**Kick-off: driverless cart carrier for hospitals**

Hospitals want meal, linen and waste carts moved without porters pushing them. We will build a laser-guided driverless vehicle that drives under a parked cart, lifts it off the floor and carries it. Plan on 50 a year.

**Carts.** Up to 454 kg and 1.4 m long, with 650 mm clear between the legs and 355 mm clear underneath. The castors must hang at least 40 mm above the floor on the way.

**Routes.** 2 m/s on the level, and ramps of 8% with a full cart. Doorways are 2.1 m high. The waiting bays at the lifts are 1.85 m long and must hold vehicle and cart together. The empty vehicle may weigh 500 kg at most.

**Guidance.** Reflectors hang on the walls between 1.85 and 2.0 m above the floor.

**Power.** 48 V. The vehicle charges itself by backing over contact plates that stand 20 mm above the floor, and drives for at least two hours between charges.

**People.** Patients and visitors share the corridors. The vehicle must see a person and stop in either direction of travel, and a bystander must be able to stop it by hand. If it dies on the way, staff must be able to set the cart down and roll the vehicle aside without tools.

**Surroundings.** Indoors, up to 30 °C, wiped daily with disinfectant.

**Who makes it.** A sheet-metal and welding shop with a small machine shop. At this volume there will be no injection moulds or press tools. Pieces too large for the tumbler have their edges broken by hand.

---

## What cart and ramp demand

I estimate the vehicle at 443 kg, so 897 kg laden, or 8.80 kN.

- **Ramp:** 8% pulls back with 702 N and rolling at 1.7% with 149 N. On a wheel of 105 mm radius that is 851 × 0.105 = 89 N m.
- **Lift:** 4.45 kN of cart plus about 0.75 kN of deck and friction, 5.2 kN in all.
- **Room:** the lowered deck top lies at 345 mm, 10 below the cart. The deck is 612 wide over its skirt plugs, which leaves 19 to each leg.

Controls stand in a cabinet at the nose, outside the cart, with the navigation scanner on a mast. Behind them runs a deck 1395 long.

## Three wheels, one ram, lead batteries

| Choice | Taken | Rejected | Why it loses |
|---|---|---|---|
| Wheels | One steered drive wheel, two fixed rear wheels | Two driven wheels side by side, with castors | Four or more contacts need springing on uneven floors. Two drive units of 284 mm would fill 568 of the 580 inside |
| Lift | One ram turning linked bell cranks | Scissor | 600 mm arms folded to 60 mm need 5.2 / tan 5.7° = 52 kN |
| | | Four self-locking screws | A dead vehicle would hold the cart up until someone cranks it |
| Battery | Four sealed lead blocks, 91 kg | Lithium | The mass limit doesn't call for it, and weight near the floor resists tipping |

## Driving and steering through one wheel

A 1.5 kW motor gives 6 N m up to 2400 rpm. Through 16:1 at 95% that is 91 N m against 89. At 2 m/s the 210 mm wheel turns at 182 rpm and the motor at 2910, under its limit of 3000. On the ramp 2400 rpm allows 1.6 m/s.

The spring-applied 9 N m brake holds 144 N m at the wheel; standing on 8% takes 74. If the tyre grips, it alone stops the laden vehicle from 2 m/s in about 1.3 m on the level, but 2.7 m down an 8% ramp, so the computer holds it to 1.4 m/s downhill, which brings the stop back to 1.3 m.

A four-point slewing ring carries the unit. Turning the wheel on the spot, with half the laden weight on it, takes about 0.7 × 4400 × 0.070 / 4 = 54 N m. The servo, its 50:1 gearhead and a 90:20 gear pair are rated at 90. Ring and motor posts sit in seats milled in one set-up in the drive plate, which fixes the 165 mm centre distance.

## Raising the deck level

The 50 mm bore ram pushes a 66 mm lever, and four cranks lift on 100 mm arms, so the ram needs 5.2 × 76 / 50 = 7.9 kN, or 40 bar. The relief valve opens at 60. Its 50 mm stroke becomes 76 at the deck. At 1.5 l/min the deck rises 19 mm/s, in four seconds.

Two tie rods turn the front shaft with the rear one. Cam followers run in open forks on the deck frame, which also hold it down. Four posts in acetal blocks take side loads. The raised front rod ends stop 37 mm from the bulkhead; a finger needs 25.

With the cart spread evenly, each 10 × 55 deck rail alone sees 2227 × 1122 / 8 = 312 N m, 62 N/mm². Stringers beside it add stiffness.

## Pieces for 50 vehicles a year

| Pieces | Material | Process |
|---|---|---|
| Walls, floor, bulkheads, lugs, carrier | S235 | Laser, bent or rolled where needed, welded, powder coated |
| Cabinet skins, door, mast legs and arch | DC01, 2 mm | Laser, folded or rolled; large edges brushed by hand |
| Deck tubes, stringers | S235 tube, 40 × 40 × 3 | Sawn, welded |
| Deck cover, cart stop | Stainless 304 | Laser, cover folded; they meet carts and disinfectant |
| Lift shafts | S355 | Turned, flats milled to clock the cranks |
| Cranks, levers, roller forks | S355 | Laser; holes reamed in line after welding, fork slots milled |
| Steering gear, pinion | C45 | Turned, hobbed |
| Rear hubs; drive hub | Cast iron | Sand cast; turned from bar |
| Shaft blocks; bushes | 6061-T6; phosphor bronze | Milled; turned |
| Guide blocks | Acetal | Milled |
| Deck strips, rest pads | NBR | Cut from sheet |
| Packing under the deck strips | 5052-H32 aluminium | Sawn from plate, drilled, edges broken by hand, painted |
| Radio cover | PA12 | Printed from powder, so no mould |

Bought: tyres, bearings, motors, gearboxes, brake, encoders, hydraulics, batteries, scanners, controls, switches, hinges and latches.

## Leads that turn with the wheel

The traction motor's leads rise through the ring's 100 mm bore in a coil of 1.8 turns; steering winds it by a quarter turn each way. They leave round a 12 mm corner into a groove in the drive plate. Power runs along the left wall and signals along the right. One hose joins power pack and ram. Mast leads run inside the legs.

## Stopping, and moving a dead vehicle

A protective scanner in nose and tail each sees 190° at 110 mm height. Two emergency stops stand on the roof and one in the tail. A key switch beside the tail stop takes 24 V from half the battery, ahead of the converter and main fuse, and frees the brake or lowers the deck.

## Building and servicing

1. Weld and coat the frames. Fit rear wheels, ram, lift shafts, scanners and power pack.
2. Build the drive unit on its plate and lower it in, then the batteries.
3. Bolt on cabinet and mast, fit the electronics and lay the looms.
4. Set the deck frame on its pads, slide the forks over the followers and screw them on. Set the tie rods to length and fit them, then the cover with its packing and strips.
5. Hang the door.

With the deck cover off, the batteries lift out between the cross tubes. With the deck frame off too, and the unit's leads unplugged in the cabinet, eight screws behind the cabinet free the drive unit.

## Verdict on each target

| Target | Verdict |
|---|---|
| 454 kg | Met with the weight near the deck's middle: 5.2 kN needed, about 7.7 at relief pressure. Off-centre carts press harder on single forks; to be tested |
| Castors 40 mm up | Met on the level and on even slopes: 345 + 76 − 355 = 66, about 63 after play and strain. Not shown at a ramp's foot with worn tyres: with the rear axle just past a 4% break, castors at the cart's end, 445 behind it, sink by 18 to about 45, or 42 with all tyres worn by 3. Without the 18 mm of packing under the deck strips they would hang at only 27. The 42 leaves only 2 beyond the 3 guessed for play and strain: to be measured laden, and if these pass 5, the stroke must grow |
| Cart legs and underside | The sizes fit, with 19 mm a side and 10 above; whether the vehicle backs in that straight is to be tested |
| 2 m/s on the level | Met with a new tyre, at 2910 rpm of 3000; 3 mm of wear on the tread uses up this margin; all three tyres must be changed by then |
| 8% ramp | Torque not shown: 91 N m against 89 leaves 2%, less than the doubt in mass, rolling and gear losses. The motor's torque is to be measured laden; above 6 N m a stronger motor is needed. Grip to be tested. **Missed at abrupt ramp ends:** the nose lies 25 mm up and 431 ahead of the wheel, so it grounds at a break above 5.8%. Such ramps need 1.2 m of 4% at each end. Can the buyer provide them? If not, nose and tail must rise above 431 × 0.08 = 34.5 mm and the stroke grow by 18 |
| 1.85 m bay | Met: 1.65 m over latches and cart |
| 2.1 m doorway | Met: 1.94 m |
| 500 kg | 443 kg estimated; to be weighed |
| Reflectors | Met on level floors: beam at 1.92 m. On ramps the beam tilts with the vehicle: where the floor ahead differs by 8%, it can leave the reflectors' band within 70 / 0.08 = 875 mm, so reflectors must hang along the ramp itself; to be tested |
| 48 V plates, 20 mm high | Met with new tyres: the sprung shoes reach down to 17, but the collector's body clears the plates by only 3; uneven floors are to be tested. Three shims of 1 mm must come with each vehicle and raise it as the rear tyres wear, the third with M6 × 16 screws on 1.6 mm washers, without which their tips would stand out 1 mm below the floor; the chassis floor, 5 above the plates, can't be shimmed, so the limit of 3 mm on wear holds here too. The shims, longer screws and washers aren't in the model yet |
| Two hours' driving | Driving takes 149 N × 2 m/s / 0.8 = 370 W, steering and controls about 220 W. Half of 48 V × 70 Ah at 590 W gives 2.8 h on the level; to be tested |
| People | Scanners and hand stops fitted; stopping distances to be tested. The rear legs of a long cart can shadow the sides of the tail scanner's field, so the safety controller, which has no safe signal of a cart aboard, holds all backing to 0.3 m/s with the drive wheel within 5° of straight. From that speed the brake alone needs 3 cm on the level and 6 down an 8% ramp |
| Dead vehicle | Setting down: met with the key at hand, while the lower half of the battery holds charge; **missed** once it is flat, so a small 24 V reserve battery must feed the switch. Its charging, fuse, leads and place have to be worked out. Rolling aside: to be tested, since the drive wheel keeps its angle; **missed** with the wheel across, so a built-in handwheel must turn it straight. The handwheel's place has to be worked out |
| 30 °C | About 100 W through 1.3 m² of cabinet at 5.5 W/m²K adds 14 K; to be tested |
| Disinfectant | Stainless deck, coated skins; to be tested |

Three wheels have a price. A cart centred on the deck lies 250 × 491 / 749 = 164 mm inside the tipping line, measured across. With its weight 0.8 m up, the cart taken alone allows 164 / 800 = 0.2 g sideways, so the computer keeps bends to 0.1 g, which at 2 m/s takes a radius of 4.1 m, with the safety controller watching speed and steering angle. The coiled leads' life is also still to be tested.

The model that follows has neither the reserve battery nor the handwheel yet. Both hold up its release, as does the buyer's answer on ramps.

design.py (build123d, millimetres) builds the pieces and their assembly, and ends with product, the parts list, where each made piece names the folder of its shop programs. Its other words: bodies: what moves as one, the first standing still; joins: how the copies of a body hold; joints: a tree, each at 0 in the pose drawn; stops: copies that meet at the end of a range; loops: pins that close a linkage; couples: gears, screws, belts and cables; rolls: how it runs on the floor; order: each copy with the way it comes from, and how far; show: about six seconds of the product at work; along: threaded on before the wire is fixed; carries: the load of its use; yearly: how many are made in a year; spec: the ratings, loads, sizes and flows of such a product; drives: what moves each axis; tools: tool points with their payload; unit: two parts of one bought reducer or screw; harnesses: wires and cables with their ends, holds and runs, cut to length; tolerances: datums, sizes and fits that matter, by piece. Part 1 of 4:

FILE: design.py
"""Laser-guided hospital cart transporter: a tricycle with one steered drive wheel and a hydraulic lifting deck.

x runs across, y from the nose (0) to the tail, z up from the floor."""
from functools import cache
from math import acos, asin, atan, cos, degrees, pi, radians, sin, tan

from build123d import *


X, Y, Z = Vector(1, 0, 0), Vector(0, 1, 0), Vector(0, 0, 1)
SIDES = (-1, 1)
CENTRE = [(0, 0)]
PITCH = {3: 0.5, 4: 0.7, 5: 0.8, 6: 1, 8: 1.25, 10: 1.5, 12: 1.75, 20: 2.5}  # ISO 261
CLEAR = {3: 3.4, 4: 4.5, 5: 5.5, 6: 6.6, 8: 9, 10: 11}  # ISO 273
CLINCH_HOLE, RIVET_NUT_HOLE = 5.4, 9  # M4 and M6
BUTTON_HOLE = 22.5  # IEC 60947-5-1
EDGE_BREAK = 0.3  # on the cut edges that a hand meets or a loom is tied to


def polar(r, angle):
    return r * cos(radians(angle)), r * sin(radians(angle))


def circle_of(d, count, first=0):
    return [polar(d / 2, first + 360 * k / count) for k in range(count)]


def grid(us, vs):
    return [(u, v) for u in us for v in vs]


def both(u):
    return -u, u


# Chassis
HALF, LENGTH, WALL = 295, 1600, 5
INSIDE = HALF - WALL
GROUND, RIM_Z, NOSE_Z, NOSE_LENGTH = 25, 290, 330, 203  # nose and tail clear a break of grade of 5%; a ramp of 8% starts and ends with 1.2 m of 4%
NOTCH_Z, NOTCH_END = 270, 232
NOSE_R, TAIL_R = 50, 25
SLOT_HEIGHT, SLOT_REACH, NOSE_SLOT_Z, TAIL_SLOT_Z = 42, 128, 119, 99
SIGHT_D, SIGHT_Z = 32, 238
TAIL_LAMP_X, TAIL_BUTTONS_X, TAIL_FITTING_Z = 214, (98, 138), 160
NAME_PLATE, NAME_PLATE_T, NAME_PLATE_AT = (180, 52), 1, (152, 288)
SIDE_WINDOW, SIDE_WINDOW_AT, PANE_T, EARTH_SCREW_AT = (100, 28), (1500, 199), 3, (1006, 64)
FLOOR_T, BULKHEAD_T = 6, 10
FLOOR_Z = GROUND + FLOOR_T
FRONT_Y, MID_Y, BACK_Y = NOSE_LENGTH, 690, 1325  # rear faces of the three bulkheads
BULKHEAD_Z = 268
LOOM_X, LOOM_Z, TAIL_LOOM_X, TAIL_LOOM_Z, HOSE_Z, GROMMET_HOLE = 258, 150, 178, 175, 90, 40
SEAT_BAR, SEAT_SCREWS_X, SEAT_DOWEL_X, SEAT_EDGE = (300, 40, 25), (-130, -65, 65, 130), 98, 14
PAD_WIDTH, CABINET_SCREW_X, CABINET_SCREWS_Y = 50, 265, (72, 165)
SILL = (540, 10, 45)
SCAN_Z, SCANNER_Y, SCANNER_BACK = 110, 68, 94  # the protective scanners' plane and mirror axis
SCANNER_HOLES, SCANNER_FEET, BRACKET_T = grid(both(55), (10, 90)), grid(both(101), (28, 66)), 4
SCANNER_HALF, SCANNER_PLUG = 77.5, (60, 100)
COLLECTOR_Y, COLLECTOR, COLLECTOR_HOLES = 1375, (120, 60), grid(both(72), both(20))

# Rear wheels
REAR_Y, REAR_D, REAR_WIDTH, TRACK = 1180, 250, 55, 500
REAR_Z = REAR_D / 2
TYRE_T, TYRE_PRESS, BEARING_PRESS, HUB_FLANGE = 20, 0.2, 0.02, 6
BEARING_BORE, BEARING_D, BEARING_WIDTH, BEARING_GAP = 30, 62, 16, 19  # 6206
BEARING_END = BEARING_GAP / 2 + BEARING_WIDTH
AXLE_HEAD_D, AXLE_HOLE, AXLE_THREAD_LENGTH, AXLE_PLATE_X, AXLE_PLATE_Z = 36, 20.25, 26, 205, 200
AXLE_SOCKET = (14, 10)  # across flats, deep

# Battery
BATTERY, BATTERY_Y, BATTERY_GAP = (168, 260, 210), 1002, 0.1
BATTERY_POSTS = [(50, -100), (50, 100)]  # minus, plus
TRAY, TRAY_T = (346, 530, 40), 2
BATTERY_Z = FLOOR_Z + TRAY_T
CLAMP_BAR, CLAMP_RODS = (50, 584, 5), grid([0], both(278))
BATTERY_TOP = BATTERY_Z + BATTERY[2]
FUSE_V, FUSE_POSTS, FUSE_SCREWS, FUSE_HEIGHT, FUSE_TAP = 230, grid(both(25), [0]), grid([0], both(18)), 12, (36, -22, 6)

# Drive and steering
DRIVE_Y, DRIVE_D, DRIVE_WIDTH = 431, 210, 70
DRIVE_Z = DRIVE_D / 2
TRACTION_RATIO, STEER_RANGE = 16, 90
PLATE_Z, PLATE_T = BULKHEAD_Z + SEAT_BAR[2], 15
SEATS_Y = (FRONT_Y - BULKHEAD_T + SEAT_BAR[1] - SEAT_EDGE, MID_Y - SEAT_EDGE)  # the plate and its screws lift out behind the cabinet
PLATE_SCREWS = grid(SEAT_SCREWS_X, [y - DRIVE_Y for y in SEATS_Y])
PLATE_DOWELS = grid([SEAT_DOWEL_X], [y - DRIVE_Y for y in SEATS_Y])
CABLE_WAY = (24, 11)  # groove in the drive plate: wide, deep
COIL_EXIT_R = 12  # the corner between bore and groove, which the leads slide on
COIL_R, COIL_START, LEADS_D = 36, -70, 14  # the motor's leads rise in a coil round the steering axis
COIL_LID_D, COIL_LID_T, COIL_LID_HOLES = 136, 4, circle_of(122, 3, 10)
GROOVE_TIES_Y = (325, 250)
TIE_HOLE, TIE_HOLES = 5, grid([COIL_R + u for u in both(8)], [y - DRIVE_Y for y in GROOVE_TIES_Y])
RING_BORE, RING_D, RING_HEIGHT, RING_STEP, RACE_D, SPIGOT = 100, 200, 25, 4, 152, 2
RING_INNER_HOLES, RING_OUTER_HOLES = circle_of(124, 6, 40), circle_of(180, 6, 30)
RING_Z = PLATE_Z + SPIGOT - RING_HEIGHT
MODULE, GEAR_TEETH, PINION_TEETH, BACKLASH, GEAR_WIDTH, PINION_WIDTH = 3, 90, 20, 0.15, 22, 26
GEAR_Z = RING_Z + SPIGOT - GEAR_WIDTH
PINION_Z, PINION_BORE, KEY_WIDTH, KEY_TOP = GEAR_Z - 2, 16, 5, 10.3  # DIN 6885
PINION_ANGLE = 220
PINION_AT = polar(MODULE * (GEAR_TEETH + PINION_TEETH) / 2, PINION_ANGLE)
STOP_R, STOP_D, STOP_LENGTH = 118, 24, 19
STOPS = [polar(STOP_R, 90 + side * (STEER_RANGE + 13)) for side in SIDES]
MOTOR_PLATE_Z, MOTOR_PLATE_T, POST_SEAT = 234, 10, 18
POST_D, POST_LENGTH = POST_SEAT - 0.04, PLATE_Z - MOTOR_PLATE_Z - MOTOR_PLATE_T + 2 * SPIGOT
POST_R, POST_ANGLES = 50, (120, 235, 320)  # the middle post stands clear of the front lift shaft
POSTS = [polar(POST_R, angle) for angle in POST_ANGLES]
POSTS_ON_PLATE = [(PINION_AT[0] + u, PINION_AT[1] + v) for u, v in POSTS]
GEARHEAD_PILOT, GEARHEAD_HOLES = 45, circle_of(62, 4, PINION_ANGLE + 45)
DISC_D, DISC_T, DISC_DOWELS = 210, 12, circle_of(176, 2)
DISC_Z = GEAR_Z - DISC_T
UPRIGHT_X, UPRIGHT_T, UPRIGHT_WIDTH, RIB_Y, RIB_T = 42, 20, 156, 60, 10
LEAD_TRAY_Z, LEAD_TRAY_T, LEAD_NOTCH = DRIVE_D + 4, 3, 68
COIL_ENTRY = Plane.XY.rotated((0, 0, COIL_START))
TRAY_TIE = (COIL_R, 68)  # on the coil's tangent
GEARBOX_D, GEARBOX_FLANGE_T, MOTOR_FLANGE, TERMINAL_BOX = 110, 16, 142, (70, 90)  # the box's width, and its top above the axle
GEARBOX_HOLES, MOTOR_HOLES = circle_of(136, 4), circle_of(165, 4, 45)
HUB_FACE, HUB_WEB, HUB_PILOT, HUB_ROOM, HUB_HOLES = -21, 20, 40, 146, circle_of(63, 6)
GEARBOX_X = UPRIGHT_X + UPRIGHT_T
MOTOR_X = GEARBOX_X + GEARBOX_FLANGE_T
BRAKE_X = MOTOR_X + 107
ENCODER_X = BRAKE_X + 32
BRAKE_HOLES, ENCODER_HOLES = circle_of(76, 3, 30), circle_of(56, 2)
ROTOR_SHAFT, INPUT_SEAT, BRAKE_SEAT, ROTOR_PRESS = 22, 19, 15, 0.02  # the rotor's ends carry the gearbox's sun pinion and the brake's hub
INPUT_SHOULDER, BRAKE_SHOULDER, BRAKE_HUB = MOTOR_X - 4, BRAKE_X + 4, (22, 18)  # the hub: across, long

# Lift
STROKE, ARM, CRANK_T, CRANK_X = 76, 100, 12, 236
CRANK_ANGLE = 64  # between a crank's arms: the upper one stops 37 short of the front bulkhead, where ISO 13854 asks 25 for a finger
SWING = degrees(asin(STROKE / 2 / ARM))
SHAFT_Z, SHAFT_OUT, SHAFT_D, SHAFT_SEAT_D, JOURNAL_D, RUNNING = 225, 47, 40, 36, 30, 0.2
SHAFTS_Y = (FRONT_Y + SHAFT_OUT, BACK_Y + SHAFT_OUT)
CRANK_FLAT, LEVER_FLAT, FLAT_PLAY = 15, 17, 0.1  # the flats clock cranks and levers for welding
BLOCK_X, BLOCK_T, BLOCK_HEIGHT, BLOCK_NOSE, BLOCK_SCREW = 258, 28, 84, 33, 29
BUSH_D, BUSH_PRESS, BUSH_FLANGE, GREASE_HOLE = 36, 0.08, (44, 2), 3
ROLLER_D, ROLLER, CRANK_PIN = 32, polar(ARM, -SWING), polar(ARM, CRANK_ANGLE - SWING)
BALL_D, BALL_WIDTH, BALL_WASHER = 22.2, 16, 3.5  # rod end, ISO 12240-4 series K
TIE_X, TIE_D, TIE_START, TIE_THREAD = CRANK_X + CRANK_T + BALL_WASHER + BALL_WIDTH / 2, 20, 36, 25
TIE_LENGTH = SHAFTS_Y[1] - SHAFTS_Y[0] - 2 * TIE_START
TIE_Z = SHAFT_Z + CRANK_PIN[1]
CYLINDER_X, CYLINDER_SHUT, RAM_STROKE, LEVER_ANGLE, FORK_GAP, FORK_T, PIN_D = -188, 160, 50, 12, 26, 10, 16
LEVER = ARM * RAM_STROKE / STROKE
CYLINDER_WAY = Vector(0, *polar(1, 90 + LEVER_ANGLE))
ROD_EYE = Vector(CYLINDER_X, SHAFTS_Y[1], SHAFT_Z) + Vector(0, *polar(LEVER, LEVER_ANGLE - SWING))
BASE_EYE = ROD_EYE - CYLINDER_WAY * CYLINDER_SHUT  # the ram stands ahead of the tail scanner's 190 degrees
FORKS_X = (CYLINDER_X - FORK_GAP / 2 - FORK_T, CYLINDER_X + FORK_GAP / 2)
PIN_GRIP = FORK_GAP + 2 * FORK_T + 0.5
PACK_AT, PACK_FEET, BOBBIN = (-232, 865), grid(both(48), both(45)), 15
GUIDE_X, GUIDE_OUT, GUIDE_D, GUIDE_PLAY, GUIDE_LENGTH, GUIDE_SPIGOT = 100, 23, 25, 1, 136, (20, 39)
GUIDES_Y = (MID_Y + GUIDE_OUT, BACK_Y - BULKHEAD_T - GUIDE_OUT)
GUIDE_BLOCK, GUIDE_SCREW, GUIDE_SLEEVE_D, REST_T = (72, 40, 50), 25, 14, 6
FLAG_X, FLAG_T, FLAG_Z, SWITCH_GAP, SWITCH_LAP = 201, 5, (145, 165), 2, 6  # the flag covers the whole face of a sensor, which is sure of mild steel to 3.2
SWITCHES_Z = (FLAG_Z[0] + SWITCH_LAP, FLAG_Z[1] + STROKE - SWITCH_LAP)  # each sees the flag at its own end of the stroke only
SWITCH_X, SWITCH_SCREWS = 191, grid([168], (174, 212))

# Deck
DECK_HALF, DECK_FRONT, DECK_END, DECK_Z, SKIRT_Z, DECK_T = 305, 225, 1620, 345, 204, 3
STRIP, STRIP_X = (85, 1330, 8), 150
PACKING_T = 18  # under the strips; keeps the castors 40 up at a ramp's foot
COVER_Z = DECK_Z - STRIP[2] - PACKING_T
DECK_Y = (DECK_FRONT + DECK_END) / 2
CART_STOP_T, CART_STOP_Z = 5, (275, 380)
SKIRT_PLUG_D, SKIRT_PLUGS_Y, SKIRT_PLUG_Z = 20, (361, 1388), 295
FRAME_Z = COVER_Z - DECK_T
RAIL_X, RAIL_T, RAIL_Z, RAIL_Y = 213, 10, 261, (235, 1588)
TUBE, TUBE_WALL, TUBES_Y = 40, 3, (*GUIDES_Y, 1405)  # batteries lift out between them and the tail scanner behind them
STRINGERS_Y = ((RAIL_Y[0], TUBES_Y[0] - TUBE / 2), (TUBES_Y[0] + TUBE / 2, TUBES_Y[1] - TUBE / 2))
TUBE_Z = FRAME_Z - TUBE
GUIDE_Z = TUBE_Z - REST_T - GUIDE_BLOCK[2]
GUIDE_SCREWS = grid([x + u for x in both(GUIDE_X) for u in both(GUIDE_SCREW)], [GUIDE_Z + GUIDE_BLOCK[2] / 2])
CAMERA_AT, CAMERA_HEADING = (4, 835), 62  # between the strips

# Cabinet
SHEET, CREASE_Z, ROOF_Z, SLOPE = 2, 882, 1070, 21
BASE_T, ROOF_T, SEAM = 6, 4, 3
BASE_Z = NOSE_Z + BASE_T
SLOPE_UP, SLOPE_OUT = Vector(0, *polar(1, 90 - SLOPE)), Vector(0, *polar(1, 180 - SLOPE))
CREASE = Vector(0, SHEET, CREASE_Z)
HOOD_Z = ROOF_Z - SHEET * SLOPE_OUT.Z
DOOR, DOOR_Z, DOOR_PROUD, DOOR_GAP = 510, 610, 20, 4
OPENING, OPENING_X, GUTTER_HEIGHT, SEAL = (444, 464), 10, 14, (12, 6)
HINGE_X, HINGE_Y, HINGES_Z = -247, -12, both(172)
LEAF_SCREWS, POST_SCREWS = grid([15], both(50)), grid([14], both(8))
LATCH_X, LATCHES_Z, LATCH_PEG = 208, (-160, 194), 48
DIAGRAM, DIAGRAM_X = (345, 448, 2), -16
DIAGRAM_SCREWS = grid(both(DIAGRAM[0] / 2 - 10), both(DIAGRAM[1] / 2 - 10))
BEZEL, BEZEL_UP, BEZEL_SCREWS = (300, 130, 3), 96, grid((-143, 0, 143), both(59))
PANEL = Plane(CREASE + SLOPE_UP * BEZEL_UP + SLOPE_OUT * SHEET, X, SLOPE_OUT)
TERMINAL, TERMINAL_X, TERMINAL_BACK, TERMINAL_SCREWS = (222, 110, 5), 24, (196, 84), grid(both(104), both(47))
PANEL_LEFT, SERVICE_V, KEY_V, PENDANT_V, SERVICE_SCREWS = -114, 38, 6, -32, grid(both(12.5), [0])
SIDE_BUTTON_Y, SOFT_STOP_Z, START_Z = 138, 1000, 955
MAST_Y, STOP_BUTTON_X, AERIAL_X, AERIAL_Y = 137, 247, 130, 170
RADOME, RADOME_WALL, RADOME_SCREWS = (165, 96, 45), 2.5, grid(both(54), both(41))
MODEM_SCREWS, MODEM_SMA_X = grid(both(54), [0]), 30
EYE_X, EYE_Z, READER_SCREWS = 256, 490, grid([0], both(20))  # above the raised cart stop
VENT_X, VENT_Y, VENT_SCREWS = 115, 58, grid(both(35.75), both(35.75))  # 80 mm fan
BASE_WAYS_X, BASE_WAY_Y = (-205, -85, COIL_R, 205), 150  # the fan's filtered air leaves through the looms' grommets

# Mast
MAST_HEIGHT, MAST_FOOT, MAST_TOP = 655, (195, 60), (55, 38)  # half width, half depth
LEG_WIDTH, FOOT_INSIDE, ARCH_R, ROOT_GAP = 30, 157, 42, 0.5
LEG_LEAN = atan((MAST_FOOT[0] - MAST_TOP[0]) / MAST_HEIGHT)
FACE_LEAN = atan((MAST_FOOT[1] - MAST_TOP[1]) / MAST_HEIGHT)
LEG_SIDE = Plane((MAST_FOOT[0], 0, 0), Y, (cos(LEG_LEAN), 0, sin(LEG_LEAN)))
MAST_FACE = Plane((0, -MAST_FOOT[1], 0), X, (0, -cos(FACE_LEAN), sin(FACE_LEAN)))
FOOT, FOOT_SCREW = (32, 115.3, 8), 40
FOOT_X = FOOT_INSIDE + SHEET + FOOT[0] / 2
LAMP, LAMPS_UP, LAMP_SCREWS = (30, 106, 24), (395, 535), grid([0], both(45))
SIGN_UP, SIGN_T = (145, 340), 1.5
SIGN_SCREWS = [(side * (MAST_FOOT[0] - 17 - v * tan(LEG_LEAN)), v) for side in SIDES for v in (SIGN_UP[0] + 20, SIGN_UP[1] - 20)]
COLLAR_D, COLLAR_HEIGHT, COLLAR_Y, COLLAR_DISC_T = 152.4, 152, 127, 6  # 6 inch tube
COLLAR_Z = ROOF_Z + MAST_HEIGHT
HEIGHT, HEAD_D = 1940, 100
NAV_GAP, NAV_HOLES, NAV_PLUG, LID_HOLES = 18, circle_of(124, 3, 90), (34, 10), circle_of(116, 3, 30)
NAV_GROMMET, NAV_FLANGE, COLLAR_PLAY = 26, 6, 1  # collar and lid are one cap, which lifts off the levelled scanner
NAV_Z = COLLAR_Z + COLLAR_DISC_T + NAV_GAP

# Electronics plate
RACK_SIZE, RACK_T, RACK_STANDOFF, RACK_SCREWS = (420, 450), 5, 14, grid(both(198), both(215))
RACK = Plane((0, NOSE_LENGTH - RACK_STANDOFF - RACK_T, DOOR_Z), X, -Y)
LACING, LACING_T, LACING_V, LACING_SCREW = (380, 15, 80), 3, (-62, 78), 202
BOARD, BOARD_AT, BOARD_STANDOFF, BOARD_HOLES = (160, 100, 1.6), (122, 152), 14, grid((-75, 0, 75), both(45))
UNITS = {  # wide, high, deep; the places of its copies
    "Traction controller": ((150, 120, 50), [(30, -135)]),
    "Steering drive": ((76, 110, 40), [(-98, -130)]),
    "Converter": ((70, 120, 40), [(155, -135)]),
    "Service socket": ((62, 64, 34), [(-176, -130)]),
    "Fuse block": ((76, 70, 40), [(-165, 5), (45, 5)]),
    "Contactor": ((50, 80, 50), [(-25, 8), (-90, 8)]),
    "Negative block": ((96, 46, 40), [(150, -4)]),
    "Fuse module": ((96, 46, 40), [(138, 44)]),
    "Computer": ((160, 110, 45), [(-126, 150)]),
    "Safety controller": ((68, 110, 55), [(-2, 150)]),
}
SOCKETS = {  # on the face toward the door: across, up, kind, poles
    "Traction controller": {"supply": (-35, 34, "ferrule", 3), "motor": (-35, -36, "ferrule", 3), "feedback": (20, -36, "Micro-Fit", 8), "bus": (58, -4, "Micro-Fit", 6),
                            "safe": (58, 22, "Micro-Fit", 8)},
    "Steering drive": {"supply": (-15, 30, "ferrule", 2), "motor": (-12, -33, "ferrule", 3), "feedback": (26, -35, "Micro-Fit", 6), "bus": (26, -8, "Micro-Fit", 4),
                       "safe": (26, 16, "Micro-Fit", 8)},
    "Converter": {"supply": (-12, 34, "ferrule", 2), "out": (17, -4, "ferrule", 2), "on": (20, -30, "Micro-Fit", 2)},
    "Fuse block": {"poles": (0, -12, "ferrule", 5)},
    "Contactor": {"poles": (0, -15, "ferrule", 2), "coil": (0, 18, "Micro-Fit", 4)},
    "Negative block": {"poles": (0, 0, "ferrule", 6)},
    "Fuse module": {"supply": (28, 0, "ferrule", 2), "ways": (-26, 0, "Micro-Fit", 16)},
    "Computer": {"nav": (62, 28, "Micro-Fit", 6), "radio": (24, 28, "RJ45", 8), "panel": (-20, 28, "Micro-Fit", 4), "service": (-56, 28, "Micro-Fit", 4),
                 "supply": (-60, -20, "Micro-Fit", 2), "bus": (20, -20, "Micro-Fit", 6), "aux": (56, -20, "Micro-Fit", 8)},
    "Safety controller": {"stops": (-14, 28, "Micro-Fit", 10), "tail": (20, 28, "Micro-Fit", 6), "fields": (10, 2, "Micro-Fit", 22), "out": (-10, -22, "Micro-Fit", 24)},
}
TERMINAL_PITCH, RJ45 = 14, (12, 7)  # IEC 60603-7
BOARD_PLUGS = {  # Micro-Fit 3.0 headers: across, up, nets from pin 1 on
    "J1": (-60, -34, ["+24V", "GND", "+24V", "SAFE24V", "+24V", "RELEASE"]),
    "J2": (-20, -34, ["RS485A", "RS485B", "VIO", "CHARGE"]),
    "J3": (16, -34, ["VIO", "FAN", "VIO", "CART", "GND", "GND"]),
    "J4": (52, -34, ["VIO", "LEFT", "VIO", "RIGHT", "FREE", "LOWER", "VALVE24V", "VALVE", "PUMP", "SAFE24V", "DOWN", "GND", "VIO", "UP", "GND", "VIO"]),
    "J5": (-20, 36, ["VIO", "LEFT", "VIO", "WARN", "VIO", "RIGHT", "VIO", "WARN"]),
    "J6": (30, 36, ["VIO", "SOFT"]),
    "J7": (72, 28, ["BRAKE", "GND"]),
}


# Features that many pieces share; each works on the part being built

def at(x, y, z, up=Z, right=None):
    """The place of a piece whose own z points along up."""
    return Plane((x, y, z), right or (Y if abs(up.X) > 0.9 else X), up).location


def slab(wide, deep, z0, z1, r=0, places=CENTRE, plane=Plane.XY, mode=Mode.ADD):
    with BuildSketch(plane.offset(z0)) as outline:
        with Locations(*places):
            RectangleRounded(wide, deep, r) if r else Rectangle(wide, deep)
    extrude(outline.sketch, z1 - z0, dir=plane.z_dir, mode=mode)


def window(wide, deep, z0, z1, r=0, places=CENTRE, plane=Plane.XY):
    slab(wide, deep, z0, z1, r, places, plane, Mode.SUBTRACT)


def boss(d, z0, z1, places=CENTRE, plane=Plane.XY, mode=Mode.ADD):
    with BuildSketch(plane.offset(z0)) as outline:
        with Locations(*places):
            Circle(d / 2)
    extrude(outline.sketch, z1 - z0, dir=plane.z_dir, mode=mode)


def holes(d, z0, z1, places=CENTRE, plane=Plane.XY):
    boss(d, z0, z1, places, plane, Mode.SUBTRACT)


def tap_drill(m):
    return round(m - PITCH[m] + 0.01, 1)


def tapped(m, mouth, depth, places=CENTRE, plane=Plane.XY):
    """Blind threads from the face at mouth; depth is signed, and the drill goes three pitches further."""
    holes(m, mouth, mouth + depth, places, plane)
    holes(tap_drill(m), mouth, mouth + depth + 3 * PITCH[m] * depth / abs(depth), places, plane)


def hexagon(flats, z0, z1, mode=Mode.ADD):
    with BuildSketch(Plane.XY.offset(z0)) as outline:
        RegularPolygon(flats / 2, 6, major_radius=False)
    extrude(outline.sketch, z1 - z0, mode=mode)


def flatted(d, z0, z1, mode=Mode.ADD, flat=None):
    """A shaft end, or its bore, with a driving flat toward +x."""
    with BuildSketch(Plane.XY.offset(z0)) as section:
        Circle(d / 2)
        with Locations(((flat or 0.4 * d) + d / 2, 0)):
            Rectangle(d, d, mode=Mode.SUBTRACT)
    extrude(section.sketch, z1 - z0, mode=mode)


def turned(profile, mode=Mode.ADD):
    """A profile of (diameter, z) turned about z."""
    with BuildSketch(Plane.XZ) as section:
        Polygon(*[(d / 2, z) for d, z in profile], align=None)
    revolve(section.sketch, Axis.Z, mode=mode)


def sleeve(bore, d, z0, z1, edge=0.5):
    """The outside and the bore of a chamfered sleeve, each from z0 to z1."""
    return ([(d - 2 * edge, z0), (d, z0 + edge), (d, z1 - edge), (d - 2 * edge, z1)],
            [(bore + 2 * edge, z0), (bore, z0 + edge), (bore, z1 - edge), (bore + 2 * edge, z1)])


def turned_ring(outside, bore):
    turned(outside + bore[::-1])


def plate(corners, z0, z1, plane=Plane.XY, mode=Mode.ADD):
    """An outline of corners (u, v) or (u, v, radius)."""
    with BuildSketch(plane.offset(z0)) as outline:
        Polygon(*[corner[:2] for corner in corners], align=None)
        for u, v, r in (corner for corner in corners if len(corner) == 3):
            fillet(outline.vertices().sort_by_distance((u, v, 0))[0], r)
    extrude(outline.sketch, z1 - z0, dir=plane.z_dir, mode=mode)


def mirrored(half):
    """A whole outline from its right half."""
    return half + [(-u, *rest) for u, *rest in half[::-1] if u]


def lever(hub_r, tip_r, length, angle, thick):
    """A tapered arm from a hub at the origin."""
    flank = degrees(acos((hub_r - tip_r) / length))
    (hu, hv), (tu, tv) = polar(hub_r, flank), polar(tip_r, flank)
    with BuildSketch(Plane.XY.rotated((0, 0, angle))) as outline:
        Polygon((hu, -hv), (length + tu, -tv), (length + tu, tv), (hu, hv), align=None)
        Circle(hub_r)
        with Locations((length, 0)):
            Circle(tip_r)
    extrude(outline.sketch, thick)


def flanges(sides, high, thick):
    """Flanges bent up at a radius of one thickness; each side is (direction, distance to its outer face, from, to)."""
    for angle, out, start, end in sides:
        way = Vector(*polar(1, angle))
        with BuildSketch(Plane((0, 0, 0), way, way.cross(Z)).offset(start)) as section:
            with Locations((out - 2 * thick, 2 * thick)):
                Circle(2 * thick)
                Circle(thick, mode=Mode.SUBTRACT)
                Rectangle(2 * thick, 2 * thick, align=(Align.MIN, Align.MAX), mode=Mode.INTERSECT)
            with Locations((out, 2 * thick)):
                Rectangle(thick, high - 2 * thick, align=(Align.MAX, Align.MIN))
        extrude(section.sketch, end - start, dir=way.cross(Z))


def pan(wide, long, high, thick):
    """A tray with four flanges and relieved corners."""
    u, v = wide / 2 - 2 * thick, long / 2 - 2 * thick
    slab(2 * u, 2 * v, 0, thick)
    flanges([(a, wide / 2, 0.5 - v, v - 0.5) for a in (0, 180)] + [(a, long / 2, 0.5 - u, u - 0.5) for a in (90, 270)], high, thick)


def break_edges(sheet, thick, size):
    """Chamfers a sheet's outline and openings on both faces; fasteners' holes and the roots of reliefs stay square. Size 0 leaves the sheet as cut."""
    if size:
        cuts = sheet.faces().filter_by(lambda face: face.area < 0.6 * thick * sum(edge.length for edge in face.edges()))
        rims = set(cuts.edges())
        chamfer([edge for edge in (sheet.faces() - cuts).edges() if edge in rims and edge.length > (pi * (CLEAR[10] + 1) if edge.is_closed else 1)], size)


def spur_gear(teeth, wide):
    """Involute teeth of 20 degrees, with a tooth on +x."""
    pitch_r = MODULE * teeth / 2
    base_r, root_r, tip_r = pitch_r * cos(radians(20)), pitch_r - 1.25 * MODULE, pitch_r + MODULE
    involute = lambda r: tan(acos(base_r / r)) - acos(base_r / r)
    half = lambda r: degrees((pi * MODULE / 2 - BACKLASH) / (2 * pitch_r) + involute(pitch_r) - involute(max(r, base_r)))
    foot_r = max(base_r, root_r)
    with BuildSketch() as outline:
        with BuildLine():
            for middle in (360 * k / teeth for k in range(teeth)):
                for side in SIDES:
                    ThreePointArc(*[polar(r, middle + side * half(r)) for r in (foot_r, (foot_r + tip_r) / 2, tip_r)])
                    if root_r < base_r:
                        Line(*[polar(r, middle + side * half(r)) for r in (root_r, base_r)])
                Line(polar(tip_r, middle - half(tip_r)), polar(tip_r, middle + half(tip_r)))
                Line(polar(root_r, middle + half(root_r)), polar(root_r, middle + 360 / teeth - half(root_r)))
        make_face()
    extrude(outline.sketch, wide, dir=Z)


def shifted(places, u, v):
    return [(u + a, v + b) for a, b in places]


FRONT_VIEW = Plane.XZ  # (x, z), with its normal toward the viewer
SIDE_VIEW = Plane.YZ  # (y, z), with its normal along +x
TAIL_FACE = FRONT_VIEW.offset(-LENGTH)


# Chassis

def chassis_wall(side):
    """One side of the tub, with its halves of the nose and the tail; the two meet on the centre line."""
    out, inside = side * HALF, side * INSIDE
    plate([(0, 0), (out, 0, NOSE_R), (out, LENGTH, TAIL_R), (0, LENGTH), (0, LENGTH - WALL), (inside, LENGTH - WALL, TAIL_R - WALL), (inside, WALL, NOSE_R - WALL), (0, WALL)],
          GROUND, NOSE_Z)
    plate([(NOSE_LENGTH, NOSE_Z), (NOSE_LENGTH, NOTCH_Z, 3), (NOTCH_END, NOTCH_Z, 3), (NOTCH_END, RIM_Z, 3), (LENGTH, RIM_Z), (LENGTH, NOSE_Z)],
          0, out, SIDE_VIEW, Mode.SUBTRACT)
    window(24, 21, 0, out, 4, [(y + CRANK_PIN[0], TIE_Z) for y in SHAFTS_Y], SIDE_VIEW)  # for the crank pins, behind the skirt
    with BuildSketch(SIDE_VIEW) as slots:
        with Locations((0, NOSE_SLOT_Z), (LENGTH, TAIL_SLOT_Z)):
            SlotOverall(2 * SLOT_REACH, SLOT_HEIGHT)
    extrude(slots.sketch, out, mode=Mode.SUBTRACT)
    holes(SIGHT_D, -WALL, 0, [(0, SIGHT_Z)], FRONT_VIEW)
    holes(AXLE_HEAD_D, inside, out, [(REAR_Y, REAR_Z)], SIDE_VIEW)
    holes(14, 0, WALL, [(side * TAIL_LAMP_X, TAIL_FITTING_Z)], TAIL_FACE)
    holes(4, 0, WALL, [(side * TAIL_LAMP_X + v, TAIL_FITTING_Z) for _, v in LAMP_SCREWS], TAIL_FACE)


def make_left_wall(edge=EDGE_BREAK):
    with BuildPart() as wall:
        chassis_wall(-1)
        window(*SIDE_WINDOW, -HALF, -INSIDE, 4, [SIDE_WINDOW_AT], SIDE_VIEW)
        holes(CLEAR[10], -HALF, -INSIDE, [EARTH_SCREW_AT], SIDE_VIEW)
        break_edges(wall, WALL, edge)
    return wall.part


def make_right_wall(edge=EDGE_BREAK):
    with BuildPart() as wall:
        chassis_wall(1)
        holes(BUTTON_HOLE, 0, WALL, grid(TAIL_BUTTONS_X, [TAIL_FITTING_Z]), TAIL_FACE)
        break_edges(wall, WALL, edge)
    return wall.part


FLOOR_M6 = (shifted(COLLECTOR_HOLES, 0, COLLECTOR_Y) + shifted(PACK_FEET, *PACK_AT) + shifted(CLAMP_RODS, 0, BATTERY_Y)
            + [(u, y) for u, v in SCANNER_FEET for y in (SCANNER_Y + v, LENGTH - SCANNER_Y - v)])


def make_floor(edge=EDGE_BREAK):
    wheel_x, wheel_y = AXLE_PLATE_X + BULKHEAD_T + 3, REAR_D / 2 + 5  # the wheels and the front scanner drop out below
    with BuildPart() as floor:
        plate(mirrored([(INSIDE, WALL, NOSE_R - WALL + 1), (INSIDE, REAR_Y - wheel_y), (wheel_x, REAR_Y - wheel_y, 5), (wheel_x, REAR_Y + wheel_y, 5),
                        (INSIDE, REAR_Y + wheel_y), (INSIDE, LENGTH - WALL, TAIL_R - WALL + 1)]), 0, FLOOR_T)
        window(420, 400, 0, FLOOR_T, 60, [(0, DRIVE_Y)])
        window(110, 200, 0, FLOOR_T, 20, shifted(grid(both(85), both(131)), 0, BATTERY_Y))
        window(COLLECTOR[0] + 2, COLLECTOR[1] + 2, 0, FLOOR_T, 4, [(0, COLLECTOR_Y)])
        window(2 * SCANNER_HALF + 6, 2 * (SCANNER_Y + SCANNER_BACK + 2), 0, FLOOR_T, 4)
        holes(6, 0, FLOOR_T, FLOOR_M6)
        break_edges(floor, FLOOR_T, edge)
    return floor.part


BLOCK_SCREWS = grid(both(BLOCK_X + BLOCK_T / 2), (SHAFT_Z - BLOCK_SCREW, SHAFT_Z + BLOCK_SCREW))


def make_front_bulkhead():
    notch = SEAT_BAR[0] / 2 + 20
    with BuildPart() as bulkhead:
        plate(mirrored([(INSIDE, FLOOR_Z), (INSIDE, NOSE_Z), (notch, NOSE_Z), (notch, BULKHEAD_Z, 6)]), 0, BULKHEAD_T)
        window(400, 160, 0, BULKHEAD_T, 30, [(0, 135)])
        holes(GROMMET_HOLE, 0, BULKHEAD_T, grid(both(LOOM_X), [LOOM_Z]))
        holes(10, 0, BULKHEAD_T, BLOCK_SCREWS)
    return bulkhead.part


def deck_bulkhead():
    """A bulkhead under the deck, notched for the rails and tapped for two guide blocks."""
    inner, outer, low = RAIL_X - 8, RAIL_X + RAIL_T + 8, RAIL_Z - 8
    plate(mirrored([(INSIDE, FLOOR_Z), (INSIDE, BULKHEAD_Z), (outer, BULKHEAD_Z), (outer, low, 5), (inner, low, 5), (inner, BULKHEAD_Z)]), 0, BULKHEAD_T)
    window(250, 150, 0, BULKHEAD_T, 30, [(0, 135)])
    holes(8, 0, BULKHEAD_T, GUIDE_SCREWS)


def make_mid_bulkhead():
    with BuildPart() as bulkhead:
        deck_bulkhead()
        holes(GROMMET_HOLE, 0, BULKHEAD_T, grid(both(LOOM_X), [LOOM_Z]))
        holes(5, 0, BULKHEAD_T, SWITCH_SCREWS)
    return bulkhead.part


def make_tail_bulkhead():
    with BuildPart() as bulkhead:
        deck_bulkhead()
        holes(GROMMET_HOLE, 0, BULKHEAD_T, grid(both(TAIL_LOOM_X), [TAIL_LOOM_Z]) + [(-TAIL_LOOM_X, HOSE_Z)])
        holes(10, 0, BULKHEAD_T, BLOCK_SCREWS)
    return bulkhead.part


def make_axle_plate():
    back = BACK_Y - BULKHEAD_T - REAR_Y
    with BuildPart() as cheek:
        plate([(-125, FLOOR_Z), (back, FLOOR_Z), (back, AXLE_PLATE_Z), (-90, AXLE_PLATE_Z, 20), (-125, REAR_Z, 20)], 0, BULKHEAD_T)
        holes(AXLE_HOLE, 0, BULKHEAD_T, [(0, REAR_Z)])
    return cheek.part


def make_plate_bearer():
    long, wide, high = SEAT_BAR
    with BuildPart() as bar:
        slab(long, wide, 0, high, 0, [(0, SEAT_EDGE - wide / 2)])
        holes(10, 0, high, grid(SEAT_SCREWS_X, [0]))
        holes(8, 0, high, [(SEAT_DOWEL_X, 0)])
    return bar.part


def make_cabinet_ledge():
    with BuildPart() as pad:
        plate(mirrored([(PAD_WIDTH / 2, NOSE_R), (PAD_WIDTH / 2, FRONT_Y - BULKHEAD_T)]), 0, BULKHEAD_T)
        holes(8, 0, BULKHEAD_T, grid([0], CABINET_SCREWS_Y))
    return pad.part


def make_tail_sill():  # carries the ram's thrust to the side walls
    with BuildPart() as bar:
        slab(*SILL[:2], 0, SILL[2])
    return bar.part


def make_cylinder_lug():  # a web from the tail bulkhead to the sill
    front, back, foot = BACK_Y - BASE_EYE.Y, LENGTH - WALL - SILL[1] - BASE_EYE.Y, FLOOR_Z - BASE_EYE.Z
    with BuildPart() as lug:
        plate([(front, foot), (back, foot), (back, foot + SILL[2]), (0, foot + SILL[2]), (front, foot + 28)], 0, FORK_T)
        holes(PIN_D, 0, FORK_T)
    return lug.part


def make_battery_tray():
    with BuildPart() as tray:
        pan(*TRAY, TRAY_T)
    return tray.part


def make_battery_clamp():
    with BuildPart() as bar:
        slab(*CLAMP_BAR[:2], 0, CLAMP_BAR[2], 8)
        holes(CLEAR[6], 0, CLAMP_BAR[2], CLAMP_RODS)
        holes(4, 0, CLAMP_BAR[2], shifted(FUSE_SCREWS, 0, FUSE_V))
    return bar.part


def make_scanner_bracket():
    back, high = SCANNER_BACK + BRACKET_T, SCAN_Z + 125 - FLOOR_Z
    with BuildPart() as bracket:
        plate(mirrored([(118, 15, 8), (118, back - 2 * BRACKET_T)]), 0, BRACKET_T)
        flanges([(90, back, -118, 118)], high, BRACKET_T)
        window(2 * SCANNER_HALF + 6, 2 * back, 0, 4 * BRACKET_T)
        holes(CLEAR[6], 0, BRACKET_T, SCANNER_FEET)
        holes(CLEAR[6], -back, -SCANNER_BACK, shifted(SCANNER_HOLES, 0, SCAN_Z - FLOOR_Z), FRONT_VIEW)
        window(70, 130, -back, -SCANNER_BACK, 15, [(0, 110)], FRONT_VIEW)
    return bracket.part


def make_name_plate(edge=EDGE_BREAK):
    with BuildPart() as sign:
        slab(*NAME_PLATE, 0, NAME_PLATE_T, 3)
        break_edges(sign, NAME_PLATE_T, edge)
    return sign.part


def make_side_pane():
    with BuildPart() as pane:
        slab(SIDE_WINDOW[0] + 20, SIDE_WINDOW[1] + 20, 0, PANE_T, 6)
    return pane.part


# Rear wheels

def tyre_seat(d, wide):
    """A hub's rim: a lead-in, the seat of a press-on tyre, and the flange that it stops on."""
    seat, flange, end = d - 2 * TYRE_T + TYRE_PRESS, d - 2 * TYRE_T + 6, wide / 2
    return [(seat - 2, -end), (seat, 1 - end), (seat, end), (flange, end), (flange, end + HUB_FLANGE)]


def bearing_seat(end):
    seat = BEARING_D - BEARING_PRESS
    return [(BEARING_D - 7, HUB_SHOULDER), (seat, HUB_SHOULDER), (seat, end - 1), (seat + 2, end)]


HUB_END, HUB_SHOULDER, REAR_RIM = REAR_WIDTH / 2, BEARING_GAP / 2, tyre_seat(REAR_D, REAR_WIDTH)


def hub_dishes():
    """The cast recess in each face of a rear hub, which leaves a web of 14."""
    with BuildSketch(Plane.XZ) as section:
        Polygon((46, 7), (90, 7), (93, HUB_END + 12), (43, HUB_END + 12), align=None)
        fillet(section.vertices().group_by(Axis.Y)[0], 6)
        mirror(about=Plane.XZ)
    revolve(section.sketch, Axis.Z, mode=Mode.SUBTRACT)


def make_rear_hub():
    with BuildPart() as hub:
        turned_ring(REAR_RIM, [(d, -z) for d, z in bearing_seat(HUB_END)[::-1]] + bearing_seat(HUB_END + HUB_FLANGE))
        hub_dishes()
    return hub.part


AXLE_HEAD = HALF - TRACK / 2  # along the axle from the wheel's middle, outward
AXLE_NUT = AXLE_PLATE_X - TRACK / 2
AXLE_TIP, AXLE_SHOULDER = AXLE_NUT - AXLE_THREAD_LENGTH, AXLE_NUT + BULKHEAD_T + 1
AXLE_PROFILE = [(16, AXLE_TIP), (20, AXLE_TIP + 2), (20, AXLE_SHOULDER), (BEARING_BORE - 2, AXLE_SHOULDER), (BEARING_BORE, AXLE_SHOULDER + 1), (BEARING_BORE, BEARING_END),
                (AXLE_HEAD_D - 1.3, BEARING_END), (AXLE_HEAD_D - 0.3, BEARING_END + 0.5), (AXLE_HEAD_D - 0.3, AXLE_HEAD - 0.5), (AXLE_HEAD_D - 1.3, AXLE_HEAD)]


def make_rear_axle():
    with BuildPart() as axle:
        turned([(0, AXLE_TIP), *AXLE_PROFILE, (0, AXLE_HEAD)])
        hexagon(AXLE_SOCKET[0], AXLE_HEAD - AXLE_SOCKET[1], AXLE_HEAD, Mode.SUBTRACT)
        holes(AXLE_SOCKET[0], AXLE_HEAD - AXLE_SOCKET[1] - 3, AXLE_HEAD)
    return axle.part


BEARING_SPACER = sleeve(BEARING_BORE + 0.3, 38, -HUB_SHOULDER, HUB_SHOULDER)
AXLE_SPACER = sleeve(BEARING_BORE + 0.3, 38, AXLE_NUT + BULKHEAD_T, -BEARING_END)


def make_bearing_spacer():
    with BuildPart() as spacer:
        turned_ring(*BEARING_SPACER)
    return spacer.part


def make_axle_spacer():
    with BuildPart() as spacer:
        turned_ring(*AXLE_SPACER)
    return spacer.part


# Drive and steering unit

PLATE_FRONT, PLATE_BACK = SEATS_Y[0] - SEAT_EDGE - DRIVE_Y, MID_Y - DRIVE_Y
PLATE_M8 = RING_INNER_HOLES + POSTS_ON_PLATE + STOPS
COUNTERBORES = {8: (15, 8.5), 10: (18, 10)}  # across, deep


def drive_plate_blank():
    half = SEAT_BAR[0] / 2
    with BuildPart() as top:
        plate([(half, PLATE_FRONT, 8), (half, PLATE_BACK, 8), (-half, PLATE_BACK, 8), (-half, -20, 20), (-half - 17, -50, 20), (-half - 17, -162, 20),
               (-half, -192, 20), (-half, PLATE_FRONT, 8)], 0, PLATE_T)
        holes(RING_BORE, 0, PLATE_T)
        window(170, 90, 0, PLATE_T, 25, [(0, 160)])
        window(CABLE_WAY[0], 84, 0, PLATE_T, 10, [(COIL_R, -42)])  # the leads leave their coil free of any edge
        fillet(top.edges().filter_by(Axis.Z).sort_by_distance((0, -RING_BORE / 2, 0))[0], COIL_EXIT_R)
    return top.part


def make_drive_plate():
    with BuildPart() as top:
        add(drive_plate_blank())
        window(CABLE_WAY[0], -PLATE_FRONT, PLATE_T - CABLE_WAY[1], PLATE_T, 0, [(COIL_R, (PLATE_FRONT - RING_BORE) / 2)])
        holes(RACE_D, 0, SPIGOT)  # these seats fix the gears' centre distance
        holes(POST_SEAT, 0, SPIGOT, POSTS_ON_PLATE)
        holes(TIE_HOLE, 0, PLATE_T, TIE_HOLES)
        holes(4, 0, PLATE_T, COIL_LID_HOLES)
        holes(8, 0, PLATE_T, PLATE_DOWELS)
        for m, places in ((8, PLATE_M8), (10, PLATE_SCREWS)):
            holes(CLEAR[m], 0, PLATE_T, places)
            holes(COUNTERBORES[m][0], PLATE_T - COUNTERBORES[m][1], PLATE_T, places)
    return top.part


def make_steering_gear():
    with BuildPart() as gear:
        spur_gear(GEAR_TEETH, GEAR_WIDTH)
        holes(RING_BORE, 0, GEAR_WIDTH)
        holes(RING_D, GEAR_WIDTH - SPIGOT, GEAR_WIDTH)
        holes(CLEAR[8], 0, GEAR_WIDTH, RING_OUTER_HOLES)
        holes(8, 0, GEAR_WIDTH, DISC_DOWELS)
        holes(10, 0, GEAR_WIDTH, [(0, STOP_R)])
    return gear.part


PINION_BLANK = sleeve(PINION_BORE, MODULE * (PINION_TEETH + 2), 0, PINION_WIDTH)


def make_steering_pinion():
    with BuildPart() as pinion:
        spur_gear(PINION_TEETH, PINION_WIDTH)
        turned([(0, 0), *PINION_BLANK[1], (0, PINION_WIDTH)], Mode.SUBTRACT)
        window(KEY_TOP, KEY_WIDTH, 0, PINION_WIDTH, 0, [(KEY_TOP / 2, 0)])
    return pinion.part


def make_motor_plate():
    with BuildPart() as mount:
        for angle in POST_ANGLES:
            lever(40, 13, POST_R, angle, MOTOR_PLATE_T)
        holes(GEARHEAD_PILOT, 0, MOTOR_PLATE_T)
        holes(CLEAR[5], 0, MOTOR_PLATE_T, GEARHEAD_HOLES)
        holes(CLEAR[8], 0, MOTOR_PLATE_T, POSTS)
        holes(POST_SEAT, MOTOR_PLATE_T - SPIGOT, MOTOR_PLATE_T, POSTS)
    return mount.part


POST_THREAD = 17


def make_motor_post():
    with BuildPart() as post:
        boss(POST_D, 0, POST_LENGTH)
        chamfer(post.edges().filter_by(GeomType.CIRCLE), 0.5)
        tapped(8, 0, POST_THREAD)
        tapped(8, POST_LENGTH, -POST_THREAD)
    return post.part


def make_steering_stop():
    with BuildPart() as stop:
        boss(STOP_D, 0, STOP_LENGTH)
        chamfer(stop.edges().filter_by(GeomType.CIRCLE), 0.5)
        holes(8, 0, STOP_LENGTH)
    return stop.part


def make_carrier_disc():
    with BuildPart() as disc:
        boss(DISC_D, 0, DISC_T)
        holes(RING_BORE, 0, DISC_T)
        holes(CLEAR[8], 0, DISC_T, RING_OUTER_HOLES)
        holes(8, 0, DISC_T, DISC_DOWELS)
    return disc.part


def make_carrier_upright():
    top, half = DISC_Z - DRIVE_Z, UPRIGHT_WIDTH / 2
    with BuildPart() as upright:
        plate(mirrored([(half, 0), (half, top), (LEAD_NOTCH / 2, top), (LEAD_NOTCH / 2, LEAD_TRAY_Z - DRIVE_Z, 4)]), 0, UPRIGHT_T)
        boss(UPRIGHT_WIDTH, 0, UPRIGHT_T)
        holes(GEARBOX_D, 0, UPRIGHT_T)
        holes(8, 0, UPRIGHT_T, GEARBOX_HOLES)
    return upright.part


def make_carrier_rib():
    with BuildPart() as rib:
        plate([(0, 0), (-105, 0), (-105, -10), (-20, -36), (0, -36)], 0, RIB_T)
    return rib.part


def make_lead_tray():
    """Lies between the ribs, keeps the coiled leads off the tyre, and has a tongue that they are tied to."""
    tongue = LEAD_NOTCH / 2 - 4
    half = [(-RING_BORE / 2, RIB_Y, 20), (UPRIGHT_X, RIB_Y), (UPRIGHT_X, tongue), (GEARBOX_X + 26, tongue, 6)]
    with BuildPart() as tray:
        plate([(u, -v, *r) for u, v, *r in half] + half[::-1], 0, LEAD_TRAY_T)
        holes(TIE_HOLE, 0, LEAD_TRAY_T, shifted(grid(both(8), [0]), *TRAY_TIE), COIL_ENTRY)
    return tray.part


def make_coil_lid():
    """Keeps the coiled leads in the bore, out of the way of the deck."""
    with BuildPart() as lid:
        boss(COIL_LID_D, 0, COIL_LID_T)
        holes(CLEAR[4], 0, COIL_LID_T, COIL_LID_HOLES)
    return lid.part


DRIVE_HUB = ([(d, -z) for d, z in tyre_seat(DRIVE_D, DRIVE_WIDTH)[::-1]],
             [(HUB_PILOT, HUB_FACE - HUB_WEB), (HUB_PILOT, HUB_FACE - 1), (HUB_PILOT + 2, HUB_FACE), (HUB_ROOM - 8, HUB_FACE), (HUB_ROOM, HUB_FACE + 4),
              (HUB_ROOM, DRIVE_WIDTH / 2 - 1), (HUB_ROOM + 2, DRIVE_WIDTH / 2)])


def make_drive_hub():
    with BuildPart() as hub:
        turned_ring(*DRIVE_HUB)
        chamfer(hub.edges().group_by(Axis.Z)[0].sort_by(SortBy.LENGTH)[-1], EDGE_BREAK)
        holes(CLEAR[8], HUB_FACE - HUB_WEB, HUB_FACE, HUB_HOLES)
    return hub.part


# Lift

SHAFT_END, SHAFT_SHOULDER = BLOCK_X + BLOCK_T, BLOCK_X - BUSH_FLANGE[1] - 0.3
SHAFT_PROFILE = [(SHAFT_D, CRANK_X), (SHAFT_SEAT_D - 0.2, CRANK_X), (SHAFT_SEAT_D - 0.2, SHAFT_SHOULDER), (JOURNAL_D - RUNNING, SHAFT_SHOULDER),
                 (JOURNAL_D - RUNNING, SHAFT_END - 1), (JOURNAL_D - RUNNING - 2, SHAFT_END)]
SHAFT_FLATS = [(CRANK_FLAT, -SHAFT_SHOULDER, -CRANK_X), (LEVER_FLAT, -CRANK_X, FORKS_X[1] + FORK_T), (CRANK_FLAT, CRANK_X, SHAFT_SHOULDER)]


def make_lift_shaft():
    with BuildPart() as shaft:
        turned([(0, -SHAFT_END), *[(d, -z) for d, z in SHAFT_PROFILE[::-1]], *SHAFT_PROFILE, (0, SHAFT_END)])
        for flat, start, finish in SHAFT_FLATS:
            window(SHAFT_D, SHAFT_D, start, finish, 0, [(flat + SHAFT_D / 2, 0)])
    return shaft.part


def make_bell_crank():
    with BuildPart() as crank:
        lever(32, 17, ARM, 0, CRANK_T)
        lever(32, 16, ARM, CRANK_ANGLE, CRANK_T)
        flatted(SHAFT_SEAT_D, 0, CRANK_T, Mode.SUBTRACT, CRANK_FLAT + FLAT_PLAY)
        holes(12, 0, CRANK_T, [(ARM, 0), polar(ARM, CRANK_ANGLE)])
    return crank.part

def make_cylinder_arm():
    with BuildPart() as arm:
        lever(34, 19, LEVER, LEVER_ANGLE, FORK_T)
        flatted(SHAFT_D + 0.3, 0, FORK_T, Mode.SUBTRACT, LEVER_FLAT + FLAT_PLAY)
        holes(PIN_D, 0, FORK_T, [polar(LEVER, LEVER_ANGLE)])
    return arm.part


def make_shaft_block():
    with BuildPart() as block:
        slab(SHAFT_OUT + BLOCK_NOSE, BLOCK_HEIGHT, 0, BLOCK_T, 2, [((BLOCK_NOSE - SHAFT_OUT) / 2, 0)])
        holes(BUSH_D, 0, BLOCK_T)
        holes(CLEAR[10], -SHAFT_OUT, BLOCK_NOSE, grid(both(BLOCK_SCREW), [BLOCK_T / 2]), SIDE_VIEW)
        holes(6, 0, BLOCK_NOSE, [(0, BLOCK_T / 2)], SIDE_VIEW)
    return block.part


BUSH = ([(BUSH_FLANGE[0], -BUSH_FLANGE[1]), (BUSH_FLANGE[0], 0), (BUSH_D + BUSH_PRESS, 0), (BUSH_D + BUSH_PRESS, BLOCK_T - 2), (BUSH_D - 1, BLOCK_T - 1)],
        sleeve(JOURNAL_D, BUSH_D, -BUSH_FLANGE[1], BLOCK_T - 1)[1])


def make_shaft_bush():
    with BuildPart() as bush:
        turned_ring(*BUSH)
        holes(GREASE_HOLE, 0, BUSH_D, [(0, BLOCK_T / 2)], SIDE_VIEW)
    return bush.part


def make_tie_rod():
    with BuildPart() as rod:
        boss(TIE_D, 0, TIE_LENGTH)
        tapped(12, 0, TIE_THREAD)
        tapped(12, TIE_LENGTH, -TIE_THREAD)
    return rod.part


PIN_PROFILE = [(21, -4), (22, -3.5), (22, 0), (PIN_D - 0.25, 0), (PIN_D - 0.25, PIN_GRIP + 5), (PIN_D - 2.25, PIN_GRIP + 6)]
PIN_GROOVE = (12, 1.35)  # DIN 6799


def make_cylinder_pin():
    with BuildPart() as pin:
        turned([(0, PIN_PROFILE[0][1]), *PIN_PROFILE, (0, PIN_PROFILE[-1][1])])
        holes(PIN_D, PIN_GRIP, PIN_GRIP + PIN_GROOVE[1])
        boss(PIN_GROOVE[0], PIN_GRIP, PIN_GRIP + PIN_GROOVE[1])
    return pin.part


def make_guide_block():
    wide, deep, high = GUIDE_BLOCK
    with BuildPart() as block:
        slab(wide, deep, 0, high, 3, [(0, deep / 2 - GUIDE_OUT)])
        turned([(0, 0), (GUIDE_D, 0), (GUIDE_D, high - 1), (GUIDE_D + 2, high), (0, high)], Mode.SUBTRACT)
        holes(GUIDE_SLEEVE_D, GUIDE_OUT - deep, GUIDE_OUT, grid(both(GUIDE_SCREW), [high / 2]), FRONT_VIEW)
    return block.part


def make_guide_sleeve():
    with BuildPart() as limiter:
        boss(GUIDE_SLEEVE_D, 0, GUIDE_BLOCK[1])
        holes(CLEAR[8], 0, GUIDE_BLOCK[1])
    return limiter.part


def make_rest_pad():
    with BuildPart() as pad:
        slab(64, 36, 0, REST_T, 4)
        holes(GUIDE_D + 1, 0, REST_T)
    return pad.part


GUIDE_PROFILE = [(GUIDE_D - GUIDE_PLAY - 4, -GUIDE_LENGTH), (GUIDE_D - GUIDE_PLAY, 2 - GUIDE_LENGTH), (GUIDE_D - GUIDE_PLAY, 0), (GUIDE_SPIGOT[0] - 0.2, 0),
                 (GUIDE_SPIGOT[0] - 0.2, GUIDE_SPIGOT[1] - 0.5), (GUIDE_SPIGOT[0] - 1.2, GUIDE_SPIGOT[1])]


def make_guide_post():
    with BuildPart() as post:
        turned([(0, 3.5 - GUIDE_LENGTH), (4, -GUIDE_LENGTH), *GUIDE_PROFILE, (0, GUIDE_SPIGOT[1])])
    return post.part


def make_switch_bracket():
    low, high = SWITCHES_Z[0] - 13, SWITCHES_Z[1] + 13
    with BuildPart() as bracket:
        plate([(SWITCH_X - 35, low, 4), (SWITCH_X - 6, low), (SWITCH_X - 6, high), (SWITCH_X - 35, high, 4)], 0, 3)
        flanges([(0, SWITCH_X, -high, -low)], GUIDE_OUT + 15, 3)
        holes(CLEAR[5], 0, 3, SWITCH_SCREWS)
        holes(12, SWITCH_X - 3, SWITCH_X, grid(SWITCHES_Z, [GUIDE_OUT]), SIDE_VIEW)
        mirror(about=Plane.XY, mode=Mode.REPLACE)
    return bracket.part


def make_sensor_flag():
    (low, high), tip, stem = FLAG_Z, GUIDES_Y[0] - 14, STRINGERS_Y[1][0]
    with BuildPart() as flag:
        plate([(tip, low, 3), (stem + 25, low, 10), (stem + 40, TUBE_Z), (stem, TUBE_Z), (stem, high, 3), (tip, high, 3)], 0, FLAG_T)
    return flag.part


# Deck

ROLLER_Z, ROLLER_SLOT, TRACK_MOUTH = SHAFT_Z + ROLLER[1], (ROLLER_D + 16, ROLLER_D + 0.2), -18
TRACKS_Y, TRACK_SCREWS = [y + (ARM + ROLLER[0]) / 2 for y in SHAFTS_Y], grid((10, 60), [FRAME_Z - 16 - ROLLER_Z])
RAIL_MIDDLE = (sum(RAIL_Y) / 2, (RAIL_Z + FRAME_Z) / 2)
RAIL_SCREWS = [screw for y in TRACKS_Y for screw in shifted(TRACK_SCREWS, y - RAIL_MIDDLE[0], ROLLER_Z - RAIL_MIDDLE[1])]


def make_deck_rail():
    with BuildPart() as rail:
        slab(RAIL_Y[1] - RAIL_Y[0], FRAME_Z - RAIL_Z, 0, RAIL_T)
        holes(10, 0, RAIL_T, RAIL_SCREWS)
    return rail.part


def make_roller_track():
    """A fork: with the frame on its rest pads it is slid over its roller, set down on it and screwed to the rail, so that all four bear."""
    top = FRAME_Z - 1 - ROLLER_Z
    with BuildPart() as track:
        plate([(TRACK_MOUTH, -32, 4), (38, -32, 20), (38, 30, 30), (74, top - 30, 10), (74, top, 6), (TRACK_MOUTH, top, 6)], 0, RAIL_T)
        with BuildSketch():
            SlotOverall(*ROLLER_SLOT)
            Rectangle(*ROLLER_SLOT, align=(Align.MAX, Align.CENTER))
        extrude(amount=RAIL_T, mode=Mode.SUBTRACT)
        holes(CLEAR[10], 0, RAIL_T, TRACK_SCREWS)
    return track.part


def square_tube(z0, z1, plane=Plane.XY):
    slab(TUBE, TUBE, z0, z1, 2 * TUBE_WALL, plane=plane)
    window(TUBE - 2 * TUBE_WALL, TUBE - 2 * TUBE_WALL, z0, z1, TUBE_WALL, plane=plane)


def make_deck_tube():
    with BuildPart() as tube:
        square_tube(-RAIL_X, RAIL_X, SIDE_VIEW)
        holes(GUIDE_SPIGOT[0], -TUBE / 2, TUBE / 2, grid(both(GUIDE_X), [0]))
        holes(RIVET_NUT_HOLE, 0, TUBE / 2, grid(both(STRIP_X), [0]))
    return tube.part


def make_front_stringer():
    with BuildPart() as tube:
        square_tube(*STRINGERS_Y[0])
    return tube.part


def make_rear_stringer():
    with BuildPart() as tube:
        square_tube(*STRINGERS_Y[1])
    return tube.part


def make_deck_cover(edge=EDGE_BREAK):
    """Built lying on its top face, as it is on the press brake."""
    half, end = DECK_HALF - 2 * DECK_T, DECK_END - 2 * DECK_T
    with BuildPart() as cover:
        plate(mirrored([(half, DECK_FRONT), (half, end)]), 0, DECK_T)
        flanges([(0, DECK_HALF, 0.5 - end, -DECK_FRONT), (180, DECK_HALF, DECK_FRONT, end - 0.5), (90, DECK_END, 0.5 - half, half - 0.5)], COVER_Z - SKIRT_Z, DECK_T)
        for x in (-DECK_HALF, DECK_HALF - DECK_T):  # the side skirts run on to close the corners
            plate([(end - 1, 3 * DECK_T), (DECK_END, 3 * DECK_T), (DECK_END, COVER_Z - SKIRT_Z), (end - 1, COVER_Z - SKIRT_Z)], x, x + DECK_T, SIDE_VIEW)
        plate(mirrored([(DECK_HALF - DECK_T - 0.5, 3 * DECK_T), (DECK_HALF - DECK_T - 0.5, COVER_Z - SKIRT_Z)]), -DECK_END, DECK_T - DECK_END, FRONT_VIEW)
        holes(7.5, 0, DECK_T, grid(both(STRIP_X), TUBES_Y))
        for side, y in zip(SIDES, SKIRT_PLUGS_Y):
            holes(SKIRT_PLUG_D, 0, -side * DECK_HALF, [(y, COVER_Z - SKIRT_PLUG_Z)], SIDE_VIEW)
        break_edges(cover, DECK_T, edge)
    return cover.part
